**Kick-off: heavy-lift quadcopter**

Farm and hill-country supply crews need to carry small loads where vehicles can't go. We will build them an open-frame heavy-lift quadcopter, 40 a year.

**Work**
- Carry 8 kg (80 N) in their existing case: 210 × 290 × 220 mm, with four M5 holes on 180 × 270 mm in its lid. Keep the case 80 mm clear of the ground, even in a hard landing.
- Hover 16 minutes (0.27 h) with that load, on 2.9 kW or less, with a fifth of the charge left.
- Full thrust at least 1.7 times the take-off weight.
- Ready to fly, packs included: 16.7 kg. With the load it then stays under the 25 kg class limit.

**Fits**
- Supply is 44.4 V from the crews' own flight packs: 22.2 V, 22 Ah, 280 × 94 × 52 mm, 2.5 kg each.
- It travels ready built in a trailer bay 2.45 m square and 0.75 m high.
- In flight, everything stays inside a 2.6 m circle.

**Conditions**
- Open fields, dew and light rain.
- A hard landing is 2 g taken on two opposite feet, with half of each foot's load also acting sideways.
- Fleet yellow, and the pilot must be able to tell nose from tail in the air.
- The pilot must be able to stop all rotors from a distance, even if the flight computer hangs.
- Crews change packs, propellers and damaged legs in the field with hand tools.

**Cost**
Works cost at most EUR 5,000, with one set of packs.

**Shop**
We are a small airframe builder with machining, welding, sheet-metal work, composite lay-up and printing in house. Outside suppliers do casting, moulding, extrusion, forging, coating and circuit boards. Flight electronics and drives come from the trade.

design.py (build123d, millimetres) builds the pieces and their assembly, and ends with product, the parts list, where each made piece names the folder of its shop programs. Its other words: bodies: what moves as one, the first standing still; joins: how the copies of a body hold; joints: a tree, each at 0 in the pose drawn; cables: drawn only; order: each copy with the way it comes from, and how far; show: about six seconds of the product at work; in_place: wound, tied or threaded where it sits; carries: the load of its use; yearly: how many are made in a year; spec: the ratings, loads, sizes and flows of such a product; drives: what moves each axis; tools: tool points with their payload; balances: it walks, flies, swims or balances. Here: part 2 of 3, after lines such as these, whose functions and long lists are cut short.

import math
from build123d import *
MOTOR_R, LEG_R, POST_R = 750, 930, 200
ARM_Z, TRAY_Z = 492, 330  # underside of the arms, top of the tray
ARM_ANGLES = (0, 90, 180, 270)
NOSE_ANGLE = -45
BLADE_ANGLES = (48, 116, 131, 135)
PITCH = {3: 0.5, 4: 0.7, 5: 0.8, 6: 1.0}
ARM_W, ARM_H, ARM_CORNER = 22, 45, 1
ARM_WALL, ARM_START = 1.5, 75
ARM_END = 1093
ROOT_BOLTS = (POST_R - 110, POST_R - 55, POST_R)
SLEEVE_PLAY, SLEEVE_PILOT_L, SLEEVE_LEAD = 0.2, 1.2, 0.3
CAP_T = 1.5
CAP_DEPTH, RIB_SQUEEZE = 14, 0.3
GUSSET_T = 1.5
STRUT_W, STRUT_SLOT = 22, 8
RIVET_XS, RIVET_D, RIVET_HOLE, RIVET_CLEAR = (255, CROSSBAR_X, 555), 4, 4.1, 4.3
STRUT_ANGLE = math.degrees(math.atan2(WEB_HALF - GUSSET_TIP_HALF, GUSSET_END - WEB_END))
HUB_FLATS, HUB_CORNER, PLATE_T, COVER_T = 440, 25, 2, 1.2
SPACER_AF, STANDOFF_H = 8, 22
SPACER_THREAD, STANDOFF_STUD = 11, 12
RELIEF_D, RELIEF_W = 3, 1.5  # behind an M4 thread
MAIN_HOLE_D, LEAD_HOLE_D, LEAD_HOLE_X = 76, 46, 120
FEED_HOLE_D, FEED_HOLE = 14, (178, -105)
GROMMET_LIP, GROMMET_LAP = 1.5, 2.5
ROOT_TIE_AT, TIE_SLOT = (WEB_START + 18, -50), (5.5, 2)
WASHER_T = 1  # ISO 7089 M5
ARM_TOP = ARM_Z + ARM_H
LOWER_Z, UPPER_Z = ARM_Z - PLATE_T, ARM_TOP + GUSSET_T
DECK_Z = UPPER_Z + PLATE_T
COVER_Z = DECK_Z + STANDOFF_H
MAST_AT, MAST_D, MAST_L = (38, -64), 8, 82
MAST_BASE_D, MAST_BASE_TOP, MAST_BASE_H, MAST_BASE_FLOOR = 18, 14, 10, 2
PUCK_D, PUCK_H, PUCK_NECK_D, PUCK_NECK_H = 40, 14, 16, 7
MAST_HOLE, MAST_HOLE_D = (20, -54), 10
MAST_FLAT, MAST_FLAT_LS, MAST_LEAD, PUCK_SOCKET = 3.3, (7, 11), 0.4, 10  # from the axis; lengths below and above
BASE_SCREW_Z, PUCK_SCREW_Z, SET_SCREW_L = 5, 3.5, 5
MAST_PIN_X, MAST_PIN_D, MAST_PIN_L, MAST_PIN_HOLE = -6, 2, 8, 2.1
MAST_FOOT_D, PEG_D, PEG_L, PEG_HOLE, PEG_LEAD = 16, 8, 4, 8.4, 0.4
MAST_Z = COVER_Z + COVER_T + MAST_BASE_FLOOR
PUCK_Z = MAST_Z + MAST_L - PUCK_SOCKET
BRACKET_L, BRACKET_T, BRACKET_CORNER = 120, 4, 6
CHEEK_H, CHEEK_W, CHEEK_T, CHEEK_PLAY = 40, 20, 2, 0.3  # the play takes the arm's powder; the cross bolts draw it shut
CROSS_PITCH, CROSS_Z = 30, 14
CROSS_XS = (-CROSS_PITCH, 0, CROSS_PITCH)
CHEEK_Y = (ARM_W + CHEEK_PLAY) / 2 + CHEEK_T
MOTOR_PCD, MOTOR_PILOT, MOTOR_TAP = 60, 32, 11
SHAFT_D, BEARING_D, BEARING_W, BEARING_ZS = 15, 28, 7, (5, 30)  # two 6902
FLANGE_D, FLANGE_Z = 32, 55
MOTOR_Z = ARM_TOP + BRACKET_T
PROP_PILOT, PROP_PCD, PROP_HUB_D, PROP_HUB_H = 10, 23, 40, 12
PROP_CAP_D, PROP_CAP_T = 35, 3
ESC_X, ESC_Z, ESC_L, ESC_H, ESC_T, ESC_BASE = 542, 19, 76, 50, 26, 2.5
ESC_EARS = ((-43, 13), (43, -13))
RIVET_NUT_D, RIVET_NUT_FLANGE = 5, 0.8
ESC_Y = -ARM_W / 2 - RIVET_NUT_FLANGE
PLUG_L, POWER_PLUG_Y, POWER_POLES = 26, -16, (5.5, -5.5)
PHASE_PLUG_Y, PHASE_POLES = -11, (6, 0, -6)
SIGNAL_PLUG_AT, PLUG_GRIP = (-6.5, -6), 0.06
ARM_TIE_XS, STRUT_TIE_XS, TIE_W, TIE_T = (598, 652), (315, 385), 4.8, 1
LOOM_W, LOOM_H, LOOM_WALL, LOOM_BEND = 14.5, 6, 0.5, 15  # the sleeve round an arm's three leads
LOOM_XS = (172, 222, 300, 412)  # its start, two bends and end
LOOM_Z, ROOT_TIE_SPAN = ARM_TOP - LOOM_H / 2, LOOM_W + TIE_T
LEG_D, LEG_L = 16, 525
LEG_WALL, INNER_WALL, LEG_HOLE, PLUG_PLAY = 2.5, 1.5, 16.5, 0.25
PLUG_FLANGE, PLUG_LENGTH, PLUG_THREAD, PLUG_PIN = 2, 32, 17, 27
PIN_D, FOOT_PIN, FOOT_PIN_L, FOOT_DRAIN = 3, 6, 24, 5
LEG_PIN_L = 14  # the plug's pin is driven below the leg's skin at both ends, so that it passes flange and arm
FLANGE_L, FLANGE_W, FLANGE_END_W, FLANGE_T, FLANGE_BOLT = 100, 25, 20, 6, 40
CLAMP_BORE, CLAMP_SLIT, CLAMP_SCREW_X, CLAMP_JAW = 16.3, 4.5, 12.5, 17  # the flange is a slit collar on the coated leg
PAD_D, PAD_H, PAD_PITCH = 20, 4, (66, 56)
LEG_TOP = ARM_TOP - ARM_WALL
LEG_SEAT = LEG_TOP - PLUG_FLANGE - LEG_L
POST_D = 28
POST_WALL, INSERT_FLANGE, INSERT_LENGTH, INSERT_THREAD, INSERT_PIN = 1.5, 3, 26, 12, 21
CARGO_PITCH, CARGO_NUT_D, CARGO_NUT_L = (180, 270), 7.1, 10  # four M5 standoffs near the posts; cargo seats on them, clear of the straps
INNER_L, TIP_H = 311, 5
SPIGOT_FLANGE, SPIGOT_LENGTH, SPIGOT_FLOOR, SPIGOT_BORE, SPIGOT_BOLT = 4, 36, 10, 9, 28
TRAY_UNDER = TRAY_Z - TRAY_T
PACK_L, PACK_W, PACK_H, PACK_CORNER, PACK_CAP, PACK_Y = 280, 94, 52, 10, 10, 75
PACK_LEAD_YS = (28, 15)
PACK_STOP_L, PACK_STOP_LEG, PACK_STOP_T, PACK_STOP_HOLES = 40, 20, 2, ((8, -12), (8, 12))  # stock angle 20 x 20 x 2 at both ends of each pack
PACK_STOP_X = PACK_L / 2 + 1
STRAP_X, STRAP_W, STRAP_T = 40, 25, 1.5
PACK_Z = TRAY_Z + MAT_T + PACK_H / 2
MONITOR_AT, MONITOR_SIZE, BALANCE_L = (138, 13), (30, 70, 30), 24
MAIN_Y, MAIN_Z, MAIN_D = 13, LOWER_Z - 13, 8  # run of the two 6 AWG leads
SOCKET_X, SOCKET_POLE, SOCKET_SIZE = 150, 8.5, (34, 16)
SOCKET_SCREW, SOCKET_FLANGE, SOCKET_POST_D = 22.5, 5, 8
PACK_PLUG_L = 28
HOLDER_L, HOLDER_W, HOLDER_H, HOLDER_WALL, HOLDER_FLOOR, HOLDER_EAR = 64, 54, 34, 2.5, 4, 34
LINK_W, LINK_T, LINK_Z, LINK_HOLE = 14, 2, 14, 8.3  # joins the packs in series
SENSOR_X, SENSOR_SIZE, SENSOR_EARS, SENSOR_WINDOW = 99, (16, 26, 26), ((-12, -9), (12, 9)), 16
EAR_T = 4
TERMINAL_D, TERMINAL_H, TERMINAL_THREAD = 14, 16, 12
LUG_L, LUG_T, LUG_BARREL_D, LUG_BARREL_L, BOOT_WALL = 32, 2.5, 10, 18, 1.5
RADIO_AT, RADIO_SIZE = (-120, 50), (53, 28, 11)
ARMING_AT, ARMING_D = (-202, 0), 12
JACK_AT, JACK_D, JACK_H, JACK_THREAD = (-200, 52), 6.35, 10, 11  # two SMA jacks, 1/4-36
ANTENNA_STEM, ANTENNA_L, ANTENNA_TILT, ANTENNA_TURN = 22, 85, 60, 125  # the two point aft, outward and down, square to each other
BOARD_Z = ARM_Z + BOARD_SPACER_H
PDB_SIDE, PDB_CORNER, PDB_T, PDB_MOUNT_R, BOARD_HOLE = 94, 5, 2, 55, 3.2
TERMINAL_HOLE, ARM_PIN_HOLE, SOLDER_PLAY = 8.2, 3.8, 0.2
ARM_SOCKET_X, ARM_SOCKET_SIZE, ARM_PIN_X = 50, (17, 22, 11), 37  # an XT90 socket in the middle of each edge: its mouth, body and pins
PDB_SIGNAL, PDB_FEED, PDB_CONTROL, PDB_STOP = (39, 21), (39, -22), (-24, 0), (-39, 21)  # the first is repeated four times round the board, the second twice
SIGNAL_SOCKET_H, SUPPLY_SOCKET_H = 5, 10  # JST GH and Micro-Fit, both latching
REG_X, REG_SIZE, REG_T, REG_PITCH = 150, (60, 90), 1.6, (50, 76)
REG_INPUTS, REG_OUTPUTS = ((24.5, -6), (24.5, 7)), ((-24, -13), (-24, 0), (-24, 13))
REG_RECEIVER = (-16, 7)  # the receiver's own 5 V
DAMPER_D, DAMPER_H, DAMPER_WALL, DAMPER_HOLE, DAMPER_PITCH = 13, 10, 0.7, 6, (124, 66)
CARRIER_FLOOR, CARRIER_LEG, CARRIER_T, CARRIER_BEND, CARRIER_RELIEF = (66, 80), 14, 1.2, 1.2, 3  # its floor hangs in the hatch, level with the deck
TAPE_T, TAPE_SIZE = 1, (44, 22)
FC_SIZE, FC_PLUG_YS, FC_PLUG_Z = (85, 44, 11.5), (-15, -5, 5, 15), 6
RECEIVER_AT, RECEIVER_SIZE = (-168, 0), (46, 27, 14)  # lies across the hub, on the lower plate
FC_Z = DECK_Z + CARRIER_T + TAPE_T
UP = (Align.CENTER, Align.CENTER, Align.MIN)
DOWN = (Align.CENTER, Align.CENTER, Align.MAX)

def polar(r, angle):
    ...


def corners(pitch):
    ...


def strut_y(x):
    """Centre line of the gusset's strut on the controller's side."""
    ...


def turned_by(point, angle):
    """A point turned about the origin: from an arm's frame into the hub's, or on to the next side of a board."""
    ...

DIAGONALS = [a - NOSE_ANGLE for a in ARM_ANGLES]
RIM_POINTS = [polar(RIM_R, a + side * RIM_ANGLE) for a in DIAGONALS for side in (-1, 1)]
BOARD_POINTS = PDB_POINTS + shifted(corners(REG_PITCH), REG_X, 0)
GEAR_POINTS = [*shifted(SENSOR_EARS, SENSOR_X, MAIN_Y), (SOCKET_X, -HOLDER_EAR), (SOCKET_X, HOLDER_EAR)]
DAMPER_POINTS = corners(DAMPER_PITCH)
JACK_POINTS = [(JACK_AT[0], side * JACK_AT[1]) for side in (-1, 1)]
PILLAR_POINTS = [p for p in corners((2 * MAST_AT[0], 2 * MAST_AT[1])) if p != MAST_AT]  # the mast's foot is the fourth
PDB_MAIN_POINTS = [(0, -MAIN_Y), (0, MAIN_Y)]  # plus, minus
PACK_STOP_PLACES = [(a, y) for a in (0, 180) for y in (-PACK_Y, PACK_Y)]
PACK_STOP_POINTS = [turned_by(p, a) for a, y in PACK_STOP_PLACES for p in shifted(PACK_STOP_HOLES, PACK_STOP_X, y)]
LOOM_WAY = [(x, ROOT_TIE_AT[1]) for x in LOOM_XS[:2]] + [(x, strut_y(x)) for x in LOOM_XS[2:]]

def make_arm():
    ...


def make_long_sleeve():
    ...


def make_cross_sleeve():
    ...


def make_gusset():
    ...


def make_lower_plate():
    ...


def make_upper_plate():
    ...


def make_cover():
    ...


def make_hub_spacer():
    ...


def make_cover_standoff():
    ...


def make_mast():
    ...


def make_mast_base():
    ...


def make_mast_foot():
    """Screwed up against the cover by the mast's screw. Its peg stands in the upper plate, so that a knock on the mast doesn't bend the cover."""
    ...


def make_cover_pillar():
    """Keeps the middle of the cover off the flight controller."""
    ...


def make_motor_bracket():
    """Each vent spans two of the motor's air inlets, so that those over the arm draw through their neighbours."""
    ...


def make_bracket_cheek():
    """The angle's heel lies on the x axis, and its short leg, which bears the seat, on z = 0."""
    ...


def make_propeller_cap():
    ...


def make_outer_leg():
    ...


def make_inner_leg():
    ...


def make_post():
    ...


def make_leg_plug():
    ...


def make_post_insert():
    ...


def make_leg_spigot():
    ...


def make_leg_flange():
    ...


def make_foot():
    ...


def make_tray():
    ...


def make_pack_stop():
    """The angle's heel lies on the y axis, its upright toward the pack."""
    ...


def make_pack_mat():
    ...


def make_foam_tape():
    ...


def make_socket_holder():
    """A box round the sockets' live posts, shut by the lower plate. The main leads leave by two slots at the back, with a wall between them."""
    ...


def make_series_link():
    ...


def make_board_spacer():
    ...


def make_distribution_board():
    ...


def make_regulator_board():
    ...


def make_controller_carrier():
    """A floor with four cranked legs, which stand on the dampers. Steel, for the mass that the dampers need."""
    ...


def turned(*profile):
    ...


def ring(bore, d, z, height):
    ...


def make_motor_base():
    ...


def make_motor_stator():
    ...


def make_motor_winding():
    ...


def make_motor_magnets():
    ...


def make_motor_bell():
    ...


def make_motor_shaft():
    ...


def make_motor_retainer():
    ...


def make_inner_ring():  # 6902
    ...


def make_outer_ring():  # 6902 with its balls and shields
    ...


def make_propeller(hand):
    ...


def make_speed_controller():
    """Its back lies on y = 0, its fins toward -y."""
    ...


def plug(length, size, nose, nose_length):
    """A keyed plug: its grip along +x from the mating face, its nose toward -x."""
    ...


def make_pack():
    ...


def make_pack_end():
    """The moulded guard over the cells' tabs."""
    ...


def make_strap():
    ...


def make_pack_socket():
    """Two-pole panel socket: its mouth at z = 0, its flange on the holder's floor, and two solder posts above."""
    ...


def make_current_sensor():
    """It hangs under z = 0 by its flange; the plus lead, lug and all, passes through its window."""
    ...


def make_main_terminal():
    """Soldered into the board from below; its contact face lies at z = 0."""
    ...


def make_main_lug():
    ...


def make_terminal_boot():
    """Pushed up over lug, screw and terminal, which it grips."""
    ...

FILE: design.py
def make_arm_socket():
    """It lies on the board at z = 0, its mouth at x = 0 toward +x."""
    length, width, height = ARM_SOCKET_SIZE
    with BuildPart() as socket:
        Box(length, width, height, align=(Align.MAX, Align.CENTER, Align.MIN))
        with Locations((0, 0, height / 2)):
            Box(16, 18, 7, mode=Mode.SUBTRACT)
        with Locations([(ARM_PIN_X - ARM_SOCKET_X, y) for y in POWER_POLES]):
            Cylinder((ARM_PIN_HOLE - SOLDER_PLAY) / 2, PDB_T + 1, align=DOWN)
    return socket.part


def make_flight_controller():
    length, width, height = FC_SIZE
    with BuildPart() as controller:
        with BuildSketch():
            RectangleRounded(length - 4, width - 4, 3)
        extrude(amount=height)
        chamfer(controller.edges().group_by(Axis.Z)[-1], 1.5)
        with Locations([(end * (length / 2 - 2), y, FC_PLUG_Z) for end in (-1, 1) for y in FC_PLUG_YS]):  # latching sockets with their plugs
            Box(4, 6.5, 4.5)
        with Locations((-MAST_HOLE[0], 2 - width / 2, FC_PLUG_Z)):  # the puck's four-pole plug, 7.9 across corners, passes the cover's hole before the split grommet goes in
            Box(6.5, 4, 4.5)
    return controller.part


def make_radio():
    length, width, height = RADIO_SIZE
    with BuildPart() as radio:
        with BuildSketch():
            RectangleRounded(length, width, 3)
        extrude(amount=-height)
        with Locations((8 - length / 2, 0, -height)):  # whip antenna
            Cylinder(4.5, 16, align=DOWN)
            Cone(2.5, 3.5, 78, align=DOWN)
    return radio.part


def make_receiver():
    length, width, height = RECEIVER_SIZE
    with BuildPart() as receiver:
        with BuildSketch():
            RectangleRounded(length, width, 3)
        extrude(amount=height)
    return receiver.part


def make_antenna_jack():
    """A right-angle bulkhead jack: its body stands on z = 0, its thread points down."""
    with BuildPart() as jack:
        Box(9, 9, JACK_H, align=UP)
        Cylinder(JACK_D / 2, JACK_THREAD, align=DOWN)
    return jack.part


def make_antenna():
    """Its coupling nut ends at z = 0; the dipole leans from the knuckle toward +x."""
    with BuildPart() as antenna:
        Cylinder(4.8, ANTENNA_STEM, align=DOWN)
        Cylinder(JACK_D / 2, JACK_THREAD - PLATE_T - 3, align=DOWN, mode=Mode.SUBTRACT)
        with Locations((0, 0, -ANTENNA_STEM)):
            Cylinder(5.5, 8, rotation=(90, 0, 0))
            with Locations(Rot(0, -ANTENNA_TILT, 0)):
                Cone(3, 3.8, ANTENNA_L, align=DOWN)
    return antenna.part


def make_cell_monitor():
    with BuildPart() as monitor:
        Box(*MONITOR_SIZE, align=DOWN)
        fillet(monitor.edges().filter_by(Axis.Y), 3)
        with Locations([(0, side * MONITOR_SIZE[1] / 2, 7 - MONITOR_SIZE[2]) for side in (-1, 1)]):
            Box(18, 12, 5, mode=Mode.SUBTRACT)
    return monitor.part


def make_puck():
    """Its neck has a D socket for the mast, and a set screw on the side of the compass's heading."""
    with BuildPart() as puck:
        with Locations((0, 0, PUCK_NECK_H)):
            Cylinder(PUCK_D / 2, PUCK_H, align=UP)
        fillet(puck.edges().sort_by(Axis.Z)[-1], 5)
        chamfer(puck.edges().sort_by(Axis.Z)[0], 4)
        Cylinder(PUCK_NECK_D / 2, PUCK_NECK_H, align=UP)
        with BuildSketch():
            Circle((MAST_D + SLEEVE_PLAY) / 2)
            with Locations((MAST_FLAT + SLEEVE_PLAY / 2, 0)):
                Rectangle(MAST_D, MAST_D, align=(Align.MIN, Align.CENTER), mode=Mode.SUBTRACT)
        extrude(amount=PUCK_SOCKET, mode=Mode.SUBTRACT)
        with BuildSketch(Plane.YZ):
            with Locations((0, PUCK_SCREW_Z)):
                Circle(1.5)
        extrude(amount=PUCK_NECK_D / 2, mode=Mode.SUBTRACT)
    return puck.part


def make_arming_button():
    r = ARMING_D / 2
    return turned((0, -4), (4, -4), (4, -2), (r + 1.5, -2), (r + 1.5, 0), (r, 0), (r, 10), (r - 1, 10), (r - 1, 20), (0, 20))


# ======================================================================== Bought: standard parts
CAP_HEADS = {3: (5.5, 2.5), 4: (7, 3), 5: (8.5, 4)}  # ISO 4762: head, key
BUTTON_HEADS = {3: (5.7, 1.65, 2), 4: (7.6, 2.2, 2.5), 5: (9.5, 2.75, 3), 6: (10.5, 3.3, 4)}  # ISO 7380: head, height, key
LOCK_NUTS = {4: (7, 3.2, 5), 5: (8, 4.7, 6.2)}  # ISO 10511: across flats, hexagon, height
CLINCH = {3: (4.2, 6.3, 1.5), 5: (6.4, 8.7, 2)}  # shank, body, height


def screw(d, length, head, key, depth):
    """head: its profile from the shank up to the top face."""
    top = head[-1][1]
    blank = turned((0, -length), (d * 0.39, -length), (d / 2, d * 0.11 - length), *head, (0, top))
    with BuildPart() as piece:
        add(blank)
        with BuildSketch(Plane.XY.offset(top)):
            RegularPolygon(key / 2, 6, major_radius=False)
        extrude(amount=-depth, mode=Mode.SUBTRACT)
    return piece.part


def cap_screw(d, length):
    head, key = CAP_HEADS[d]
    return screw(d, length, [(d / 2, 0), (head / 2, 0), (head / 2, 0.9 * d), (head / 2 - 0.08 * d, d)], key, 0.55 * d)


def button_screw(d, length):
    head, height, key = BUTTON_HEADS[d]
    return screw(d, length, [(d / 2, 0), (head / 2, 0), (head / 2, 0.15 * height), (0.45 * head, 0.4 * height), (0.6 * key, height)], key, 0.6 * height)


def make_set_screw():
    return screw(3, SET_SCREW_L, [(1.5, 0)], 1.5, 1.5)


def make_tapping_screw():
    return turned((0, -9.5), (1.45, -8), (1.45, 0), (2.8, 0), (2.8, 1.2), (1.8, 2.4), (0, 2.4))


def nut(d, flats, height, crown=0):
    with BuildPart() as piece:
        with BuildSketch():
            RegularPolygon(flats / 2, 6, major_radius=False)
        extrude(amount=height)
        if crown:
            with Locations((0, 0, height)):
                Cone(0.47 * flats, 0.4 * flats, crown - height, align=UP)
        Hole(d / 2)
    return piece.part


def wing_head():
    with BuildPart() as piece:
        with BuildSketch(Plane.XZ):
            Polygon((2, 1.4), (2.8, 1.4), (7.5, 6.9), (5.1, 7.8), (2, 3.9), align=None)
            mirror(about=Plane.YZ)
        extrude(amount=0.6, both=True)
        Cone(3, 2.4, 3.9, align=UP)
    return piece.part


def make_wing_nut():
    head = wing_head()
    with BuildPart() as piece:
        add(head)
        Hole(1.5)
    return piece.part


def make_wing_screw():
    head = wing_head()
    with BuildPart() as piece:
        add(head)
        Cylinder(1.5, LEG_D + 6, align=DOWN)
    return piece.part


def clinch_nut(d):
    shank, body, height = CLINCH[d]
    return turned((d / 2, -0.9), (shank / 2, -0.9), (shank / 2, 0), (body / 2, 0), (body / 2, height), (d / 2, height))


def make_blind_rivet():
    r, grip = RIVET_HOLE / 2, GUSSET_T + ARM_WALL
    return turned((1, 1.3), (1, -grip - 3.5), (r, -grip - 3.5), (2.8, -grip - 1.5), (2.8, -grip), (r, -grip), (r, 0), (RIVET_D, 0), (RIVET_D, 0.4), (2.2, 1.3))


def make_rivet_nut():
    r = RIVET_NUT_D / 2
    return turned((1.5, RIVET_NUT_FLANGE), (1.5, -7), (r, -7), (r, -ARM_WALL - 1), (3.2, -ARM_WALL - 1), (3.2, -ARM_WALL), (r, -ARM_WALL), (r, 0), (3.5, 0), (3.5, RIVET_NUT_FLANGE))


def spring_pin(length, d=PIN_D):
    return ring(0.6 * d, d, -length / 2, length)


def grommet(hole, panel):
    r, lip, lap = hole / 2, GROMMET_LIP, GROMMET_LAP
    return turned((r - lap, -lip), (r + lap / 4, -lip), (r + lap / 2, 0), (r, 0), (r, panel), (r + lap, panel), (r + lap - 1, panel + lip), (r - lap, panel + lip))


def make_damper():
    """A hollow ball between two necks, whose lips button into the deck and the carrier."""
    neck, lip, r, top = DAMPER_HOLE / 2, DAMPER_HOLE / 2 + 0.8, DAMPER_D / 2, DAMPER_H + CARRIER_T
    bore, seat = neck - 1.5, lip + 0.5
    with BuildPart() as damper:
        with BuildSketch(Plane.XZ):
            with BuildLine():
                Polyline((seat, 0), (neck, 0), (neck, -PLATE_T), (lip, -PLATE_T), (neck - 0.5, -PLATE_T - 2), (bore, -PLATE_T - 2), (bore, 1), (seat - 0.2, 1))
                ThreePointArc((seat - 0.2, 1), (r - DAMPER_WALL, DAMPER_H / 2), (seat - 0.2, DAMPER_H - 1))
                Polyline((seat - 0.2, DAMPER_H - 1), (bore, DAMPER_H - 1), (bore, top + 2), (neck - 0.5, top + 2), (lip, top), (neck, top), (neck, DAMPER_H), (seat, DAMPER_H))
                ThreePointArc((seat, DAMPER_H), (r, DAMPER_H / 2), (seat, 0))
            make_face()
        revolve(axis=Axis.Z)
    return damper.part


def make_foot_pad():
    return turned((0, -PAD_H), (0.42 * PAD_D, -PAD_H), (PAD_D / 2, 0), (0, 0))


def make_leg_tip():
    r = LEG_D / 2 - INNER_WALL
    ribs = [(r - 0.6, 0), *(p for z in (2, 5, 8) for p in ((r - 0.6, z), (r + RIB_SQUEEZE, z), (r + RIB_SQUEEZE, z + 1), (r - 0.6, z + 2)))]
    return turned((0, -TIP_H), (3, -TIP_H), (6, 1.5 - TIP_H), (LEG_D / 2, -1), (LEG_D / 2, 0), *ribs, (r - 0.6, 12), (r - 2, 12), (r - 2, 0), (0, 0))


def make_arm_cap():
    inner = (ARM_W - 2 * ARM_WALL, ARM_H - 2 * ARM_WALL)
    with BuildPart() as cap:
        with BuildSketch(Plane.YZ):
            RectangleRounded(ARM_W, ARM_H, ARM_CORNER)
        extrude(amount=CAP_T)
        with BuildSketch(Plane.YZ):
            RectangleRounded(inner[0] - 2, inner[1] - 2, 1)
        extrude(amount=-CAP_DEPTH)
        with BuildSketch(*[Plane.YZ.offset(-x) for x in (2, 6, 10)]):  # ribs
            RectangleRounded(inner[0] + 2 * RIB_SQUEEZE, inner[1] + 2 * RIB_SQUEEZE, 1)
        extrude(amount=-1.5)
        with BuildSketch(Plane.YZ):
            RectangleRounded(inner[0] - 5, inner[1] - 5, 1)
        extrude(amount=-CAP_DEPTH, mode=Mode.SUBTRACT)
    return cap.part


def cable_tie(bundle, head):
    """A tie drawn tight round the polygon bundle (y, z), with its head at the place given."""
    with BuildPart() as tie:
        with BuildSketch(Plane.YZ):
            inside = Polygon(*bundle, align=None)
            offset(amount=TIE_T)
            with Locations(head):
                Rectangle(5, 5)
            add(inside, mode=Mode.SUBTRACT)
        extrude(amount=TIE_W / 2, both=True)
    return tie.part


def make_arm_tie():
    y, out = ARM_W / 2, ESC_Y + PHASE_PLUG_Y - 9.5
    return cable_tie([(-y, 0), (y, 0), (y, ARM_H), (-y, ARM_H), (out, ESC_Z + 4.5), (out, ESC_Z - 4.5)], (out - 2, ESC_Z))


def make_strut_tie():
    y, loom = STRUT_W / 2, LOOM_W / 2
    return cable_tie([(-y, 0), (-loom, -LOOM_H), (loom, -LOOM_H), (y, 0), (y, GUSSET_T), (-y, GUSSET_T)], (0, -LOOM_H - 2.5))


def make_root_tie():
    """Through two slots in the upper plate, round the loom."""
    y, depth = LOOM_W / 2, GUSSET_T + LOOM_H
    return cable_tie([(-y, -depth), (y, -depth), (y, PLATE_T), (-y, PLATE_T)], (0, -depth - 2.5))


def make_loom_sleeve():
    """Keeps an arm's leads off every cut edge of the gusset that they pass."""
    with BuildPart() as sleeve:
        with BuildLine() as way:
            FilletPolyline(*LOOM_WAY, radius=LOOM_BEND)
        with BuildSketch(Plane.YZ.offset(LOOM_XS[0])):
            with Locations((ROOT_TIE_AT[1], 0)):
                RectangleRounded(LOOM_W, LOOM_H, 2)
                RectangleRounded(LOOM_W - 2 * LOOM_WALL, LOOM_H - 2 * LOOM_WALL, 2 - LOOM_WALL, mode=Mode.SUBTRACT)
        sweep(path=way.wire())
    return sleeve.part


# ======================================================================== Assembly
ARMS = [Rot(0, 0, a) for a in ARM_ANGLES]
NOSE = Rot(0, 0, NOSE_ANGLE)
FLIP, SIDE, BACK = Rot(180, 0, 0), Rot(90, 0, 0), Rot(-90, 0, 0)  # a part's +z toward -z, -y and +y
MOTORS = [a * Pos(MOTOR_R, 0, MOTOR_Z) for a in ARMS]
BELLS = [m * Rot(0, 0, blade - arm) for m, blade, arm in zip(MOTORS, BLADE_ANGLES, ARM_ANGLES)]
ESCS = [a * Pos(ESC_X, ESC_Y, ARM_Z + ESC_Z) for a in ARMS]
PACKS = [NOSE * Pos(0, -PACK_Y, PACK_Z), NOSE * Pos(0, PACK_Y, PACK_Z) * FLIP]
SOCKETS = [NOSE * Pos(SOCKET_X, y, LOWER_Z - HOLDER_H) * Rot(0, 0, a) for y, a in ((-MAIN_Y, 0), (MAIN_Y, 180))]  # one is turned round, so that the link joins plus to minus
TERMINALS = [NOSE * Pos(*p, BOARD_Z - TERMINAL_H) for p in PDB_MAIN_POINTS]
ARM_SOCKETS = [NOSE * a * Pos(ARM_SOCKET_X, 0, BOARD_Z + PDB_T) for a in ARMS]
RECEIVER = NOSE * Pos(*RECEIVER_AT, ARM_Z) * Rot(0, 0, 90)
MONITOR = NOSE * Pos(*MONITOR_AT, TRAY_UNDER - TAPE_T)


def on_arms(*places, arms=(0, 1, 2, 3)):
    return [ARMS[k] * p for k in arms for p in places]


def on_hub(points, z, turn=Location()):
    return [NOSE * Pos(x, y, z) * turn for x, y in points]


def lead(d, finish, frame, *way):
    """A cable along the corners of its way, each rounded to 3.2 diameters."""
    way, radius = [Vector(*p) for p in way], 3.2 * d
    marks = [(way[0], (way[1] - way[0]).normalized())]
    for before, corner, after in zip(way, way[1:], way[2:]):
        a, b = (corner - before).normalized(), (after - corner).normalized()
        half = math.radians(a.get_angle(b)) / 2
        if half < 0.001:
            continue
        reach, sag = radius * math.tan(half), radius / math.cos(half) - radius
        marks += [(corner - a * reach, a), (corner + (b - a).normalized() * sag, (a + b).normalized()), (corner + b * reach, b)]
    marks.append((way[-1], marks[-1][1]))
    placed = lambda v: [round(c, 3) for c in (frame * Pos(v)).position]
    return {"d": d, "finish": finish, "through": [["frame", placed(p), placed(t)] for p, t in marks]}


def in_loom(across):
    """The corners of a lead that lies so far to the left of the loom's middle, from ahead of the sleeve to just past its end."""
    way = [Vector(x, y, LOOM_Z) for x, y in LOOM_WAY]
    runs = [(b - a).normalized() for a, b in zip(way, way[1:])]
    way[0], way[-1] = way[0] - runs[0] * 12, way[-1] + runs[-1] * 8
    left = [Vector(-v.Y, v.X) for v in (runs[0], *runs, runs[-1])]
    return [p + (a + b) * (across / (1 + a.dot(b))) for p, a, b in zip(way, left, left[1:])]


def arm_cables(arm):
    black, cables = "black silicone", []
    board, middle = BOARD_Z + PDB_T, ARM_Z + ESC_Z
    inboard, outboard = ESC_X - ESC_L / 2, ESC_X + ESC_L / 2
    from_plug = lambda y: [(*turned_by((ARM_SOCKET_X + PLUG_L + x, y), NOSE_ANGLE), board + ARM_SOCKET_SIZE[2] / 2) for x in (0, 12)]
    throttle = [(*turned_by(PDB_SIGNAL, NOSE_ANGLE), board + z) for z in (SIGNAL_SOCKET_H, 18)]
    runs = [(4.5, from_plug(POWER_POLES[1]), -3.9, (inboard - PLUG_L, ESC_Y + POWER_PLUG_Y, middle + POWER_POLES[1])),
            (4.5, from_plug(POWER_POLES[0]), 0.8, (inboard - PLUG_L, ESC_Y + POWER_PLUG_Y, middle + POWER_POLES[0])),
            (2.5, throttle, 4.8, (inboard - 10, ESC_Y + SIGNAL_PLUG_AT[0], middle + SIGNAL_PLUG_AT[1]))]
    for (d, start, across, end), straight in zip(runs, (14, 20, 34)):
        cables.append(lead(d, black, arm, *start, *in_loom(across), (end[0] - straight, end[1], end[2]), end))
    start, end, high = outboard + PLUG_L, MOTOR_R - BRACKET_L / 2, MOTOR_Z + 4
    for k, across in enumerate(PHASE_POLES):
        y = ESC_Y + PHASE_PLUG_Y + across
        rise = [(start + 14, y, middle), (start + 16, y, high + 18), (end - 32, y, high)] if k == 0 else [(end - 26, y, middle), (end - 14, y, high)]
        cables.append(lead(4, black, arm, (start, y, middle), *rise, (end, y, high)))
    return cables


def hub_cables():
    red, black, pale, grey = "red silicone", "black silicone", "#e8b0a0 silicone", "grey silicone"
    run = lambda d, finish, *way: lead(d, finish, NOSE, *way)
    nose, plug_end, (near, far) = PACK_L / 2, LOWER_Z - HOLDER_H - PACK_PLUG_L, (PACK_Y - y for y in PACK_LEAD_YS)
    front, back, low = SOCKET_X + SOCKET_POLE, SOCKET_X - SOCKET_POLE, TRAY_Z + 9
    board, regulator, deck, rear, fc_end = BOARD_Z + PDB_T, BOARD_Z + REG_T, FC_Z + FC_PLUG_Z, -LEAD_HOLE_X, FC_SIZE[0] / 2
    to_plug = lambda x, y: [(x, y, plug_end - 18), (x, y, plug_end)]
    to_nose = lambda x, y, z, k: [(x, y, z), (x, y, deck), (fc_end + 20, FC_PLUG_YS[k], deck), (fc_end, FC_PLUG_YS[k], deck)]
    to_tail = lambda x, z, k: [(x, FC_PLUG_YS[k], z), (x, FC_PLUG_YS[k], deck), (-fc_end, FC_PLUG_YS[k], deck)]
    balance_z, (mx, my) = TRAY_UNDER - TAPE_T - MONITOR_SIZE[2] + 7, MONITOR_AT
    balance = lambda side, y: run(3, pale, (nose, y, PACK_Z), (nose + 28, y, PACK_Z), (nose + 28, y, balance_z),
                                  (mx, my + side * (MONITOR_SIZE[1] / 2 + BALANCE_L + 14), balance_z), (mx, my + side * (MONITOR_SIZE[1] / 2 + BALANCE_L), balance_z))
    first, last = SENSOR_X - 14, LUG_L + 8
    main = lambda side, finish: run(MAIN_D, finish, (back - SOCKET_POST_D / 2, side * MAIN_Y, MAIN_Z), (first, side * MAIN_Y, MAIN_Z), ((first + last) / 2, 0, MAIN_Z + 5 * side),
                                    (last, -side * MAIN_Y, MAIN_Z), (LUG_L, -side * MAIN_Y, MAIN_Z))
    high = ARM_TOP - 7
    feed = lambda start, y, end: run(3, grey, (*start, board + SUPPLY_SOCKET_H), (*start, high), (PDB_SIDE / 2 + 20, y, high), (REG_X, y, high),
                                     (REG_X + end[0], end[1], high), (REG_X + end[0], end[1], regulator + SUPPLY_SOCKET_H))
    (rx, _), (length, width, height), sensor_side = RECEIVER_AT, RECEIVER_SIZE, MAIN_Y - SENSOR_SIZE[1] / 2
    receiver_z, jack_z = ARM_Z + TAPE_T + height / 2, ARM_Z + JACK_H - 3
    supply_x, supply_y, beside, down = REG_X + REG_RECEIVER[0], REG_RECEIVER[1], 52, rear - 2
    return [
        # packs to their plugs
        run(MAIN_D, black, (nose, -near, PACK_Z), (nose + 28, -near, PACK_Z), (nose + 28, -18, low), (nose + 28, 38, low), *to_plug(back, -MAIN_Y)),
        run(MAIN_D, pale, (nose, -far, PACK_Z), (nose + 38, -far, PACK_Z), (nose + 38, -31, low), (nose + 38, 34, low), *to_plug(front, -MAIN_Y)),
        run(MAIN_D, red, (nose, near, PACK_Z), (nose + 60, near, PACK_Z), *to_plug(back, MAIN_Y)),
        run(MAIN_D, black, (nose, far, PACK_Z), (nose + 66, far, PACK_Z), *to_plug(front, MAIN_Y)),
        balance(-1, -PACK_Y - 8), balance(1, PACK_Y + 26),
        # plus, through the sensor, and minus to their lugs; the half twist gives them slack, and cancels their field at the compass
        main(1, red), main(-1, black),
        # two fused feeds to the regulator board; its two 5 V leads and the buzzer lead to the flight controller
        feed(PDB_FEED, -26, REG_INPUTS[0]), feed(turned_by(PDB_FEED, 90), 24, REG_INPUTS[1]),
        *[run(3, black, *to_nose(REG_X + x, y, regulator + h, k)) for k, (x, y), h in zip((1, 2, 3), REG_OUTPUTS, (SUPPLY_SOCKET_H, SIGNAL_SOCKET_H, SUPPLY_SOCKET_H))],
        # current sensor, receiver, arming button, telemetry radio and distribution board to the flight controller
        run(2.5, grey, (SENSOR_X, sensor_side, MAIN_Z - 10), (SENSOR_X, -50, MAIN_Z - 10), (FEED_HOLE[0], -62, MAIN_Z - 10), (FEED_HOLE[0], -62, MAIN_Z - 50), (*FEED_HOLE, MAIN_Z - 50),
            (*FEED_HOLE, high - 8), *to_nose(LEAD_HOLE_X - 8, FC_PLUG_YS[0], high - 8, 0)),
        run(2.5, black, (rx + width / 2, FC_PLUG_YS[0], receiver_z), *to_tail(rear - 6, receiver_z, 0)),
        run(2.5, black, (*ARMING_AT, LOWER_Z + 20), (*ARMING_AT, high - 8), *to_tail(rear - 14, high - 8, 1)),
        run(2.5, black, (rear, RADIO_AT[1] - RADIO_SIZE[1] / 2, LOWER_Z - 8), *to_tail(rear, LOWER_Z - 8, 2)),
        run(3, black, (*PDB_CONTROL, board + SIGNAL_SOCKET_H), (*PDB_CONTROL, high - 2), *to_tail(rear + 6, high - 2, 3)),
        # 5 V from both converters to the receiver, over the deck beside the flight controller's carrier
        run(2.5, red, (supply_x, supply_y, regulator + SIGNAL_SOCKET_H), (supply_x, supply_y, deck), (supply_x, beside, deck), (down, beside, deck),
            (down, 12, deck), (down, 12, receiver_z), (rx + width / 2, 12, receiver_z)),
        # the receiver's stop output to the distribution board, and its two coaxial leads to the antenna jacks
        run(2.5, red, (rx + width / 2, 19, receiver_z), (rx + width / 2 + 12, 19, receiver_z), (rear, 24, high - 11), (*PDB_STOP, high - 11), (*PDB_STOP, board + SIGNAL_SOCKET_H)),
        *[run(2, black, (rx, math.copysign(length / 2, y), jack_z), (rx, y, jack_z), (x + 4.5, y, jack_z)) for x, y in JACK_POINTS],
        # satellite puck, with a loop that lets the cover be lifted to unplug it
        run(2.5, black, (MAST_AT[0] + 8, MAST_AT[1] + 10, PUCK_Z + PUCK_NECK_H), (MAST_AT[0] + 8, MAST_AT[1] + 10, PUCK_Z - 9), (*MAST_HOLE, COVER_Z + 16), (*MAST_HOLE, deck),
            (MAST_HOLE[0], -96, deck), (-MAST_HOLE[0], -96, deck), (-MAST_HOLE[0], -FC_SIZE[1] / 2, deck)),
    ]


def copies(name, count, k=0):
    """The names of the k-th set of so many copies."""
    return [f"{name}-{k * count + i + 1}" for i in range(count)]


if __name__ == "__main__":
    arm, arm_cap, gusset, bracket, cheek = make_arm(), make_arm_cap(), make_gusset(), make_motor_bracket(), make_bracket_cheek()
    long_sleeve, cross_sleeve, blind_rivet, rivet_nut = make_long_sleeve(), make_cross_sleeve(), make_blind_rivet(), make_rivet_nut()
    hub_spacer, standoff, board_spacer, damper, tape = make_hub_spacer(), make_cover_standoff(), make_board_spacer(), make_damper(), make_foam_tape()
    base, stator, winding, bell, magnets = make_motor_base(), make_motor_stator(), make_motor_winding(), make_motor_bell(), make_motor_magnets()
    shaft, retainer, inner_ring, outer_ring = make_motor_shaft(), make_motor_retainer(), make_inner_ring(), make_outer_ring()
    clockwise, anticlockwise, propeller_cap = make_propeller(-1), make_propeller(1), make_propeller_cap()
    esc, arm_tie, strut_tie, root_tie, loom_sleeve = make_speed_controller(), make_arm_tie(), make_strut_tie(), make_root_tie(), make_loom_sleeve()
    power_plug, phase_plug, signal_plug = plug(PLUG_L, (10, 22), (7, 18), 8), plug(PLUG_L, (19, 9), (15, 6), 8), plug(10, (4, 8), (3, 6), 4)
    pack_plug, balance_plug = plug(PACK_PLUG_L, SOCKET_SIZE[::-1], (SOCKET_SIZE[1] - 4, SOCKET_SIZE[0] - 4), 10), plug(BALANCE_L, (22, 12), (18, 5), 6)
    outer_leg, leg_plug, leg_flange, foot, foot_pad = make_outer_leg(), make_leg_plug(), make_leg_flange(), make_foot(), make_foot_pad()
    post, insert, spigot, inner_leg, leg_tip = make_post(), make_post_insert(), make_leg_spigot(), make_inner_leg(), make_leg_tip()
    pack, pack_end, mat, strap, pack_stop, socket = make_pack(), make_pack_end(), make_pack_mat(), make_strap(), make_pack_stop(), make_pack_socket()
    terminal, lug, boot, arm_socket = make_main_terminal(), make_main_lug(), make_terminal_boot(), make_arm_socket()
    jack, jack_nut, antenna, cargo_nut = make_antenna_jack(), nut(JACK_D, 8, 2), make_antenna(), ring(5, CARGO_NUT_D, 0, CARGO_NUT_L)
    leg_pin, foot_pin, post_pin, lead_grommet = spring_pin(LEG_PIN_L), spring_pin(FOOT_PIN_L), spring_pin(POST_D), grommet(LEAD_HOLE_D, PLATE_T)
    clinch3, clinch5, washer, pillar = clinch_nut(3), clinch_nut(5), ring(5.3, 10, 0, WASHER_T), make_cover_pillar()
    nut4, nut5, wing_nut, leg_bolt = nut(4, *LOCK_NUTS[4]), nut(5, *LOCK_NUTS[5]), make_wing_nut(), make_wing_screw()
    root_bolt, motor_screw, spigot_screw, propeller_screw = cap_screw(5, 60), cap_screw(5, 16), cap_screw(5, 20), button_screw(4, 25)
    cross_bolt, flange_bolt, leg_screw, rim_screw = button_screw(4, 35), button_screw(5, 55), button_screw(6, 16), button_screw(4, 10)
    board_screw, gear_screw, controller_screw, short_screw = button_screw(3, 12), cap_screw(3, 8), cap_screw(3, 10), button_screw(3, 8)
    clamp_screw, lug_screw, set_screw, tapping_screw = cap_screw(3, 25), button_screw(6, 12), make_set_screw(), make_tapping_screw()
    flange_xs, spigot_bolt_z = (LEG_R - FLANGE_BOLT, LEG_R + FLANGE_BOLT), TRAY_UNDER - SPIGOT_BOLT
    inner_z, cross_z = TRAY_UNDER - SPIGOT_FLANGE - INNER_L, ARM_Z + CROSS_Z

    assembly = Compound(children=[
        NOSE * Pos(0, 0, LOWER_Z) * make_lower_plate(),  # Lower plate-1
        NOSE * Pos(0, 0, UPPER_Z) * make_upper_plate(),  # Upper plate-1
        NOSE * Pos(0, 0, COVER_Z) * make_cover(),  # Cover-1
        *[p * hub_spacer for p in on_hub(RIM_POINTS, ARM_Z)],  # Hub spacer
        *[p * standoff for p in on_hub(RIM_POINTS, DECK_Z)],  # Cover standoff
        *[p * rim_screw for p in on_hub(RIM_POINTS, LOWER_Z, FLIP)],  # Spacer screw
        *[p * rim_screw for p in on_hub(RIM_POINTS, COVER_Z + COVER_T)],  # Cover screw
        *[p * arm for p in on_arms(Pos(0, 0, ARM_Z))],  # Arm
        *[p * arm_cap for p in on_arms(Pos(ARM_END, 0, ARM_Z + ARM_H / 2))],  # Arm cap
        *[p * gusset for p in on_arms(Pos(0, 0, ARM_TOP))],  # Gusset
        *[p * blind_rivet for p in on_arms(*[Pos(x, 0, UPPER_Z) for x in RIVET_XS])],  # Blind rivet
        *[p * long_sleeve for p in on_arms(*[Pos(x, 0, ARM_Z + ARM_WALL) for x in ROOT_BOLTS + flange_xs])],  # Long sleeve
        *[p * cross_sleeve for p in on_arms(*[Pos(MOTOR_R + x, ARM_W / 2 - ARM_WALL, cross_z) * SIDE for x in CROSS_XS])],  # Cross sleeve
        *[p * washer for p in on_arms(*[Pos(x, 0, DECK_Z) for x in ROOT_BOLTS]) + on_arms(*[Pos(x, 0, LOWER_Z) * FLIP for x in ROOT_BOLTS[:2]])],  # Root washer
        *[p * root_bolt for p in on_arms(*[Pos(x, 0, DECK_Z + WASHER_T) for x in ROOT_BOLTS])],  # Root bolt
        *[p * nut5 for p in on_arms(*[Pos(x, 0, LOWER_Z - WASHER_T) * FLIP for x in ROOT_BOLTS[:2]])],  # Root nut

        *[p * bracket for p in on_arms(Pos(MOTOR_R, 0, ARM_TOP))],  # Motor bracket
        *[p * cheek for p in on_arms(*[Pos(MOTOR_R, 0, ARM_TOP) * Rot(0, 0, a) * FLIP * Pos(0, CHEEK_Y - CHEEK_T, 0) for a in (0, 180)])],  # Bracket cheek
        *[p * cross_bolt for p in on_arms(*[Pos(MOTOR_R + x, -CHEEK_Y, cross_z) * SIDE for x in CROSS_XS])],  # Cross bolt
        *[p * nut4 for p in on_arms(*[Pos(MOTOR_R + x, CHEEK_Y, cross_z) * BACK for x in CROSS_XS])],  # Cross nut
        *[m * Pos(*polar(MOTOR_PCD / 2, a), -BRACKET_T - CHEEK_T) * FLIP * motor_screw for m in MOTORS for a in DIAGONALS],  # Motor screw
        *[m * base for m in MOTORS],  # Motor base
        *[m * stator for m in MOTORS],  # Motor stator
        *[m * winding for m in MOTORS],  # Motor winding
        *[m * Pos(0, 0, z) * outer_ring for m in MOTORS for z in BEARING_ZS],  # Motor bearing outer ring
        *[b * Pos(0, 0, z) * inner_ring for b in BELLS for z in BEARING_ZS],  # Motor bearing inner ring
        *[b * shaft for b in BELLS],  # Motor shaft
        *[b * retainer for b in BELLS],  # Motor retainer
        *[b * bell for b in BELLS],  # Motor bell
        *[b * magnets for b in BELLS],  # Motor magnets

        *[b * Pos(0, 0, FLANGE_Z) * clockwise for b in BELLS[0::2]],  # Clockwise propeller
        *[b * Pos(0, 0, FLANGE_Z) * anticlockwise for b in BELLS[1::2]],  # Anticlockwise propeller
        *[b * Pos(0, 0, FLANGE_Z + PROP_HUB_H) * propeller_cap for b in BELLS],  # Propeller cap
        *[b * Pos(*polar(PROP_PCD / 2, a), FLANGE_Z + PROP_HUB_H + PROP_CAP_T) * propeller_screw for b in BELLS for a in DIAGONALS],  # Propeller screw

        *[e * esc for e in ESCS],  # Speed controller
        *[e * Pos(x, RIVET_NUT_FLANGE, z) * SIDE * rivet_nut for e in ESCS for x, z in ESC_EARS],  # Rivet nut
        *[e * Pos(x, -ESC_BASE, z) * SIDE * controller_screw for e in ESCS for x, z in ESC_EARS],  # Controller screw
        *[e * Pos(-ESC_L / 2, POWER_PLUG_Y, 0) * Rot(0, 0, 180) * power_plug for e in ESCS],  # Power plug
        *[e * Pos(-ESC_L / 2, *SIGNAL_PLUG_AT) * Rot(0, 0, 180) * signal_plug for e in ESCS],  # Signal plug
        *[e * Pos(ESC_L / 2, PHASE_PLUG_Y, 0) * phase_plug for e in ESCS],  # Phase plug
        *[p * arm_tie for p in on_arms(*[Pos(x, 0, ARM_Z) for x in ARM_TIE_XS])],  # Arm tie
        *[p * strut_tie for p in on_arms(*[Pos(x, strut_y(x), ARM_TOP) * Rot(0, 0, STRUT_ANGLE) for x in STRUT_TIE_XS])],  # Strut tie
        *[p * root_tie for p in on_arms(Pos(*ROOT_TIE_AT, UPPER_Z))],  # Root tie
        *[p * loom_sleeve for p in on_arms(Pos(0, 0, LOOM_Z))],  # Loom sleeve

        *[p * leg_flange for p in on_arms(Pos(LEG_R, 0, ARM_Z - FLANGE_T))],  # Leg flange
        *[p * clinch5 for p in on_arms(*[Pos(x, 0, ARM_Z - FLANGE_T) * FLIP for x in flange_xs])],  # Flange nut
        *[p * flange_bolt for p in on_arms(*[Pos(x, 0, ARM_TOP) for x in flange_xs])],  # Flange bolt
        *[p * clamp_screw for p in on_arms(Pos(LEG_R + CLAMP_SCREW_X, -FLANGE_W / 2, ARM_Z - FLANGE_T / 2) * SIDE)],  # Clamp screw
        *[p * outer_leg for p in on_arms(Pos(LEG_R, 0, LEG_SEAT), arms=(0, 3))],  # Black outer leg
        *[p * outer_leg for p in on_arms(Pos(LEG_R, 0, LEG_SEAT), arms=(1, 2))],  # Yellow outer leg
        *[p * leg_plug for p in on_arms(Pos(LEG_R, 0, LEG_TOP))],  # Leg plug
        *[p * leg_pin for p in on_arms(Pos(LEG_R, 0, LEG_TOP - PLUG_PIN) * SIDE)],  # Leg pin
        *[p * leg_screw for p in on_arms(Pos(LEG_R, 0, ARM_TOP))],  # Leg screw
        *[p * foot for p in on_arms(Pos(LEG_R, 0, PAD_H))],  # Foot
        *[p * foot_pin for p in on_arms(Pos(LEG_R, 0, LEG_SEAT + FOOT_PIN) * SIDE)],  # Foot pin
        *[p * foot_pad for p in on_arms(*[Pos(LEG_R + x, y, PAD_H) for x, y in corners(PAD_PITCH)])],  # Foot pad

        *[p * post for p in on_arms(Pos(POST_R, 0, TRAY_Z + INSERT_FLANGE))],  # Post
        *[p * insert for p in on_arms(Pos(POST_R, 0, LOWER_Z), Pos(POST_R, 0, TRAY_Z) * FLIP)],  # Post insert
        *[p * post_pin for p in on_arms(Pos(POST_R, 0, LOWER_Z - INSERT_PIN) * SIDE, Pos(POST_R, 0, TRAY_Z + INSERT_PIN) * SIDE)],  # Post pin
        NOSE * Pos(0, 0, TRAY_Z) * make_tray(),  # Tray-1
        *[p * cargo_nut for p in on_hub(corners(CARGO_PITCH), TRAY_Z, FLIP)],  # Cargo nut
        *[p * spigot for p in on_arms(Pos(POST_R, 0, TRAY_UNDER))],  # Leg spigot
        *[p * spigot_screw for p in on_arms(Pos(POST_R, 0, TRAY_UNDER - SPIGOT_FLOOR) * FLIP)],  # Spigot screw
        *[p * inner_leg for p in on_arms(Pos(POST_R, 0, inner_z), arms=(0, 1))],  # Yellow inner leg
        *[p * inner_leg for p in on_arms(Pos(POST_R, 0, inner_z), arms=(2, 3))],  # Black inner leg
        *[p * leg_tip for p in on_arms(Pos(POST_R, 0, inner_z))],  # Leg tip
        *[p * leg_bolt for p in on_arms(Pos(POST_R, LEG_D / 2, spigot_bolt_z) * BACK)],  # Leg bolt
        *[p * wing_nut for p in on_arms(Pos(POST_R, -LEG_D / 2, spigot_bolt_z) * SIDE)],  # Wing nut

        *[p * mat for p in on_hub([(0, -PACK_Y), (0, PACK_Y)], TRAY_Z)],  # Pack mat
        *[NOSE * Rot(0, 0, a) * Pos(PACK_STOP_X, y, TRAY_Z) * pack_stop for a, y in PACK_STOP_PLACES],  # Pack stop
        *[p * clinch3 for p in on_hub(PACK_STOP_POINTS, TRAY_UNDER, FLIP)],  # Pack stop nut
        *[p * short_screw for p in on_hub(PACK_STOP_POINTS, TRAY_Z + PACK_STOP_T)],  # Pack stop screw
        *[p * pack for p in PACKS],  # Battery pack
        *[p * Rot(0, 0, a) * Pos(PACK_L / 2 - PACK_CAP, 0, 0) * pack_end for p in PACKS for a in (0, 180)],  # Pack end
        *[p * strap for p in on_hub([(x, y) for y in (-PACK_Y, PACK_Y) for x in (-STRAP_X, STRAP_X)], PACK_Z)],  # Pack strap
        MONITOR * make_cell_monitor(),  # Cell monitor-1
        *[MONITOR * Rot(0, 0, a) * Pos(MONITOR_SIZE[1] / 2, 0, 7 - MONITOR_SIZE[2]) * balance_plug for a in (-90, 90)],  # Balance plug
        NOSE * Pos(SOCKET_X, 0, LOWER_Z) * make_socket_holder(),  # Socket holder-1
        *[s * socket for s in SOCKETS],  # Pack socket
        *[s * Pos(x, 0, 0) * FLIP * short_screw for s in SOCKETS for x in (-SOCKET_SCREW, SOCKET_SCREW)],  # Socket screw
        NOSE * Pos(SOCKET_X + SOCKET_POLE, 0, LOWER_Z - HOLDER_H + LINK_Z) * make_series_link(),  # Series link-1
        *[s * Rot(0, 90, 0) * pack_plug for s in SOCKETS],  # Pack plug
        NOSE * Pos(SENSOR_X, MAIN_Y, LOWER_Z) * make_current_sensor(),  # Current sensor-1
        *[p * clinch3 for p in on_hub(GEAR_POINTS, ARM_Z)],  # Gear nut
        *[p * gear_screw for p in on_hub(GEAR_POINTS, LOWER_Z - EAR_T, FLIP)],  # Gear screw
        *[p * jack for p in on_hub(JACK_POINTS, ARM_Z)],  # Antenna jack
        *[p * jack_nut for p in on_hub(JACK_POINTS, LOWER_Z, FLIP)],  # Jack nut
        *[NOSE * Pos(x, y, LOWER_Z - 3) * Rot(0, 0, math.copysign(ANTENNA_TURN, y)) * antenna for x, y in JACK_POINTS],  # Antenna
        NOSE * Pos(*ARMING_AT, LOWER_Z) * make_arming_button(),  # Arming button-1
        NOSE * Pos(*ARMING_AT, ARM_Z) * nut(ARMING_D, 14, 3),  # Arming button nut-1
        NOSE * Pos(*RADIO_AT, LOWER_Z - TAPE_T) * make_radio(),  # Telemetry radio-1

        NOSE * Pos(0, 0, BOARD_Z) * make_distribution_board(),  # Distribution board-1
        *[t * terminal for t in TERMINALS],  # Main terminal
        *[t * lug for t in TERMINALS],  # Main lug
        *[t * Pos(0, 0, -LUG_T) * FLIP * lug_screw for t in TERMINALS],  # Lug screw
        *[t * boot for t in TERMINALS],  # Terminal boot
        *[s * arm_socket for s in ARM_SOCKETS],  # Arm socket
        *[s * Pos(0, 0, ARM_SOCKET_SIZE[2] / 2) * SIDE * power_plug for s in ARM_SOCKETS],  # Power plug
        NOSE * Pos(REG_X, 0, BOARD_Z) * make_regulator_board(),  # Regulator board-1
        *[p * board_spacer for p in on_hub(BOARD_POINTS, ARM_Z)],  # Board spacer
        *[p * clinch3 for p in on_hub(BOARD_POINTS, LOWER_Z, FLIP)],  # Board nut
        *[p * board_screw for p in on_hub(BOARD_POINTS[:4], BOARD_Z + PDB_T) + on_hub(BOARD_POINTS[4:], BOARD_Z + REG_T)],  # Board screw
        NOSE * Pos(0, 0, LOWER_Z) * grommet(MAIN_HOLE_D, PLATE_T),  # Main grommet-1
        NOSE * Pos(*FEED_HOLE, LOWER_Z) * grommet(FEED_HOLE_D, PLATE_T),  # Feed grommet-1
        *[p * lead_grommet for p in on_hub([(-LEAD_HOLE_X, 0)], LOWER_Z) + on_hub([(-LEAD_HOLE_X, 0), (LEAD_HOLE_X, 0)], UPPER_Z)],  # Lead grommet
        *[p * damper for p in on_hub(DAMPER_POINTS, DECK_Z)],  # Damper
        NOSE * Pos(0, 0, DECK_Z) * make_controller_carrier(),  # Controller carrier-1
        NOSE * Pos(0, 0, FC_Z) * make_flight_controller(),  # Flight controller-1
        RECEIVER * Pos(0, 0, TAPE_T) * make_receiver(),  # Receiver-1
        *[p * tape for p in on_hub([(0, 0)], FC_Z - TAPE_T) + [RECEIVER] + on_hub([RADIO_AT], LOWER_Z - TAPE_T) + [MONITOR * Rot(0, 0, 90)]],  # Foam tape
        NOSE * Pos(*MAST_AT, COVER_Z + COVER_T) * make_mast_base(),  # Mast base-1
        NOSE * Pos(*MAST_AT, MAST_Z) * make_mast(),  # Mast-1
        NOSE * Pos(*MAST_AT, DECK_Z) * make_mast_foot(),  # Mast foot-1
        NOSE * Pos(*MAST_AT, DECK_Z - PEG_L) * FLIP * cross_bolt,  # Mast screw-1
        NOSE * Pos(*MAST_AT, COVER_Z + COVER_T) * Pos(MAST_PIN_X, 0, 0) * spring_pin(MAST_PIN_L, MAST_PIN_D),  # Mast pin-1
        *[NOSE * Pos(*MAST_AT, z) * Pos(MAST_FLAT + SET_SCREW_L, 0, 0) * Rot(0, 90, 0) * set_screw for z in (COVER_Z + COVER_T + BASE_SCREW_Z, PUCK_Z + PUCK_SCREW_Z)],  # Mast set screw
        *[p * pillar for p in on_hub(PILLAR_POINTS, DECK_Z)],  # Cover pillar
        *[p * tapping_screw for p in on_hub(PILLAR_POINTS, UPPER_Z, FLIP)],  # Pillar screw
        NOSE * Pos(*MAST_AT, PUCK_Z) * make_puck(),  # Satellite puck-1
        NOSE * Pos(*MAST_HOLE, COVER_Z) * grommet(MAST_HOLE_D, COVER_T),  # Mast grommet-1
    ])

# ======================================================================== Product
YELLOW, BLACK, BARE = "#f8b818 paint", "black paint", "aluminium"
ANODISED, GLOSS = "#1c1e22 anodised aluminium", "#3c4856 anodised aluminium"
CARBON, PLASTIC, RUBBER = "#4d5f73 plastic", "black plastic", "black rubber"
AL, SHEET, ANGLE = "aluminium 6061-T6", "aluminium 5052-H32", "aluminium 6063-T6"
MOTOR = "brushless outrunner motor 124 x 47, 100 rpm/V, 50 V 2 kW, 40 A continuous, 60 A peak, balanced to G 6.3"
PACK = "lithium-polymer flight pack 6S 22.2 V 22 Ah 25 C, with power and balance leads"
OUTER_LEGS = ["Black outer leg-1", "Yellow outer leg-1", "Yellow outer leg-2", "Black outer leg-2"]
INNER_LEGS = copies("Yellow inner leg", 2) + copies("Black inner leg", 2)
PROPELLERS = ["Clockwise propeller-1", "Anticlockwise propeller-1", "Clockwise propeller-2", "Anticlockwise propeller-2"]
TAPED = [("Controller carrier-1", "Flight controller-1"), ("Lower plate-1", "Receiver-1"), ("Lower plate-1", "Telemetry radio-1"), ("Tray-1", "Cell monitor-1")]
BRIGHT = ("Cross bolt", "Flange bolt", "Leg screw", "Lug screw", "Root bolt", "Motor screw", "Spigot screw")
ABOVE, BELOW = [0, 0, 1], [0, 0, -1]
SMA_PITCH = 25.4 / 36


def thread(d, start, end, male=False, at=(0, 0), pitch=None):
    return {"male": male, "d": d, "pitch": pitch or PITCH[d], "from": [*at, start], "to": [*at, end]}


def side_thread(d, start, end, z):
    return {"male": False, "d": d, "pitch": PITCH[d], "from": [start, 0, z], "to": [end, 0, z]}


def made(folder, material, finish, **more):
    return {"folder": folder, "material": material, "finish": finish, **more}


def bought(name, material, finish, grams, **more):
    return {"bought": name, "material": material, "finish": finish, "grams": grams, **more}


def put(names, way, travel):
    return {"put": names if isinstance(names, list) else [names], "from": way, "travel": travel}


def group(name, *steps):
    return {"group": name, "steps": list(steps)}


def heading(angle, length=1):
    return [round(v, 4) for v in (*polar(length, angle), 0)]


def motor_fixed(k):
    return [f"Motor {part}-{k + 1}" for part in ("base", "stator", "winding")] + copies("Motor bearing outer ring", 2, k)


def motor_moving(k):
    return [f"Motor {part}-{k + 1}" for part in ("shaft", "retainer", "bell", "magnets")] + copies("Motor bearing inner ring", 2, k)


def arm_joins(k):
    n, arm = k + 1, f"Arm-{k + 1}"
    joins = [[f"Arm cap-{n}", arm, "press"], [f"Leg tip-{n}", INNER_LEGS[k], "press"]]
    joins += [[rivet, f"Gusset-{n}", "stake"] for rivet in copies("Blind rivet", 3, k)] + [[rivet, arm, "stake"] for rivet in copies("Blind rivet", 3, k) + copies("Rivet nut", 2, k)]
    joins += [[c, f"Leg flange-{n}", "press"] for c in copies("Flange nut", 2, k)] + [[c, f"Foot-{n}", "glue"] for c in copies("Foot pad", 4, k)]
    joins += [[c, arm, "glue"] for c in copies("Long sleeve", 5, k) + copies("Cross sleeve", 3, k)]  # retaining compound in both walls
    for host, end, pin, count in ((OUTER_LEGS[k], "Leg plug", "Leg pin", 1), (f"Post-{n}", "Post insert", "Post pin", 2)):
        for e, p in zip(copies(end, count, k), copies(pin, count, k)):
            joins += [[e, host, "glue"], [p, host, "press"], [p, e, "press"]]
    joins += [[f"Foot pin-{n}", OUTER_LEGS[k], "press"], [f"Foot pin-{n}", f"Foot-{n}", "press"], [f"Leg flange-{n}", OUTER_LEGS[k], "clamp"]]
    joins += [[f"{name} plug-{n}", f"Speed controller-{n}", "press"] for name in ("Power", "Signal", "Phase")]  # held by their sprung contacts or latch
    joins += [[f"Power plug-{n + 4}", f"Arm socket-{n}", "press"], [f"Arm socket-{n}", "Distribution board-1", "solder"]]
    joins += [[f"Root tie-{n}", c, "tie"] for c in (f"Loom sleeve-{n}", "Upper plate-1")]
    return joins + [[c, arm, "tie"] for c in copies("Arm tie", 2, k)] + [[c, f"Gusset-{n}", "tie"] for c in copies("Strut tie", 2, k)]


def arm_groups(k):
    """What is built on the bench for one arm: the arm itself, its post, flange, legs and drive."""
    n, out, side = k + 1, heading(ARM_ANGLES[k]), heading(ARM_ANGLES[k] - 90)
    inserts = copies("Post insert", 2, k)
    return [
        group(f"arm {n}", {"put": [f"Arm-{n}"]}, put(copies("Long sleeve", 5, k), ABOVE, 50), put(copies("Cross sleeve", 3, k), side, 25), put(copies("Rivet nut", 2, k), side, 12),
              put(f"Arm cap-{n}", out, 20), put(f"Gusset-{n}", ABOVE, 10), put(copies("Blind rivet", 3, k), ABOVE, 12)),
        group(f"post {n}", {"put": [f"Post-{n}"]}, put(inserts[0], ABOVE, 30), put(inserts[1], BELOW, 30), put(copies("Post pin", 2, k), side, 35)),
        group(f"flange {n}", {"put": [f"Leg flange-{n}"]}, put(copies("Flange nut", 2, k), BELOW, 5)),
        group(f"outer leg {n}", {"put": [OUTER_LEGS[k]]}, put(f"Leg plug-{n}", ABOVE, 35), put(f"Leg pin-{n}", side, 20),
              put(f"Foot-{n}", BELOW, 15), put(f"Foot pin-{n}", side, 32), put(copies("Foot pad", 4, k), BELOW, 5)),
        group(f"inner leg {n}", {"put": [INNER_LEGS[k]]}, put(f"Leg tip-{n}", BELOW, 16)),
        group(f"drive {n}", {"put": [f"Motor bracket-{n}"]}, put(motor_fixed(k) + motor_moving(k), ABOVE, 10), put(copies("Bracket cheek", 2, k), BELOW, 10),
              put(copies("Motor screw", 4, k), BELOW, 50)),
    ]


def arm_steps(k):
    n, angle = k + 1, ARM_ANGLES[k]
    out, inward, side, back = heading(angle), heading(angle + 180), heading(angle - 90), heading(angle + 90)
    return [
        put(f"@inner leg {n}", BELOW, 40), put(f"Leg bolt-{n}", back, 25), put(f"Wing nut-{n}", side, 10),
        put(f"@flange {n}", BELOW, 10), put(copies("Flange bolt", 2, k), ABOVE, 60), put(f"@outer leg {n}", BELOW, 55), put(f"Leg screw-{n}", ABOVE, 20),
        put(f"Clamp screw-{n}", side, 30),
        put(f"@drive {n}", ABOVE, 50), put(copies("Cross bolt", 3, k), side, 40), put(copies("Cross nut", 3, k), back, 10),
        put(f"Speed controller-{n}", side, 30), put(copies("Controller screw", 2, k), side, 30),
        put(f"Signal plug-{n}", inward, 8), put(f"Power plug-{n}", inward, 12), put(f"Phase plug-{n}", out, 12),
        {"put": [f"Power plug-{n + 4}"], "path": [heading(angle + NOSE_ANGLE, 10), [0, 0, 14], heading(angle + NOSE_ANGLE, -14), [0, 0, 70]]},  # by the hatch's bay
        {"put": [f"Loom sleeve-{n}"], "in_place": "threaded"},
        {"put": copies("Arm tie", 2, k) + copies("Strut tie", 2, k) + [f"Root tie-{n}"], "in_place": "tied"},
    ]


product = {
    "name": "Heavy-lift quadcopter",
    "yearly": 40,
    "pieces": {
        "Arm": made("arm", AL, YELLOW),
        "Gusset": made("gusset", AL, GLOSS),
        "Long sleeve": made("long_sleeve", AL, BARE),
        "Cross sleeve": made("cross_sleeve", AL, BARE),
        "Lower plate": made("lower_plate", AL, ANODISED),
        "Upper plate": made("upper_plate", AL, ANODISED),
        "Cover": made("cover", SHEET, YELLOW),
        "Hub spacer": made("hub_spacer", AL, ANODISED, threads=[thread(4, 0, SPACER_THREAD), thread(4, ARM_H, ARM_H - SPACER_THREAD)]),
        "Cover standoff": made("cover_standoff", AL, ANODISED, threads=[thread(4, -RELIEF_W, -STANDOFF_STUD, male=True), thread(4, STANDOFF_H, STANDOFF_H - SPACER_THREAD)]),
        "Mast": made("mast", AL, YELLOW, threads=[thread(4, 0, SPACER_THREAD)]),
        "Mast base": made("mast_base", AL, YELLOW, threads=[side_thread(3, MAST_BASE_D / 2, (MAST_D + SLEEVE_PLAY) / 2, BASE_SCREW_Z)]),
        "Mast foot": made("mast_foot", AL, ANODISED),
        "Cover pillar": made("cover_pillar", "acetal (POM)", PLASTIC),
        "Motor bracket": made("motor_bracket", AL, ANODISED),
        "Bracket cheek": made("bracket_cheek", ANGLE, ANODISED),
        "Propeller cap": made("propeller_cap", AL, ANODISED),
        "Black outer leg": made("outer_leg", "aluminium 7075-T6", BLACK),
        "Yellow outer leg": made("outer_leg", "aluminium 7075-T6", YELLOW),
        "Leg plug": made("leg_plug", AL, BARE),
        "Leg flange": made("leg_flange", AL, ANODISED),
        "Foot": made("foot", "PA12", "#45453f plastic"),
        "Post": made("post", AL, ANODISED),
        "Post insert": made("post_insert", AL, ANODISED),
        "Tray": made("tray", SHEET, YELLOW),
        "Leg spigot": made("leg_spigot", "aluminium 7075-T6", ANODISED),
        "Black inner leg": made("inner_leg", AL, BLACK),
        "Yellow inner leg": made("inner_leg", AL, YELLOW),
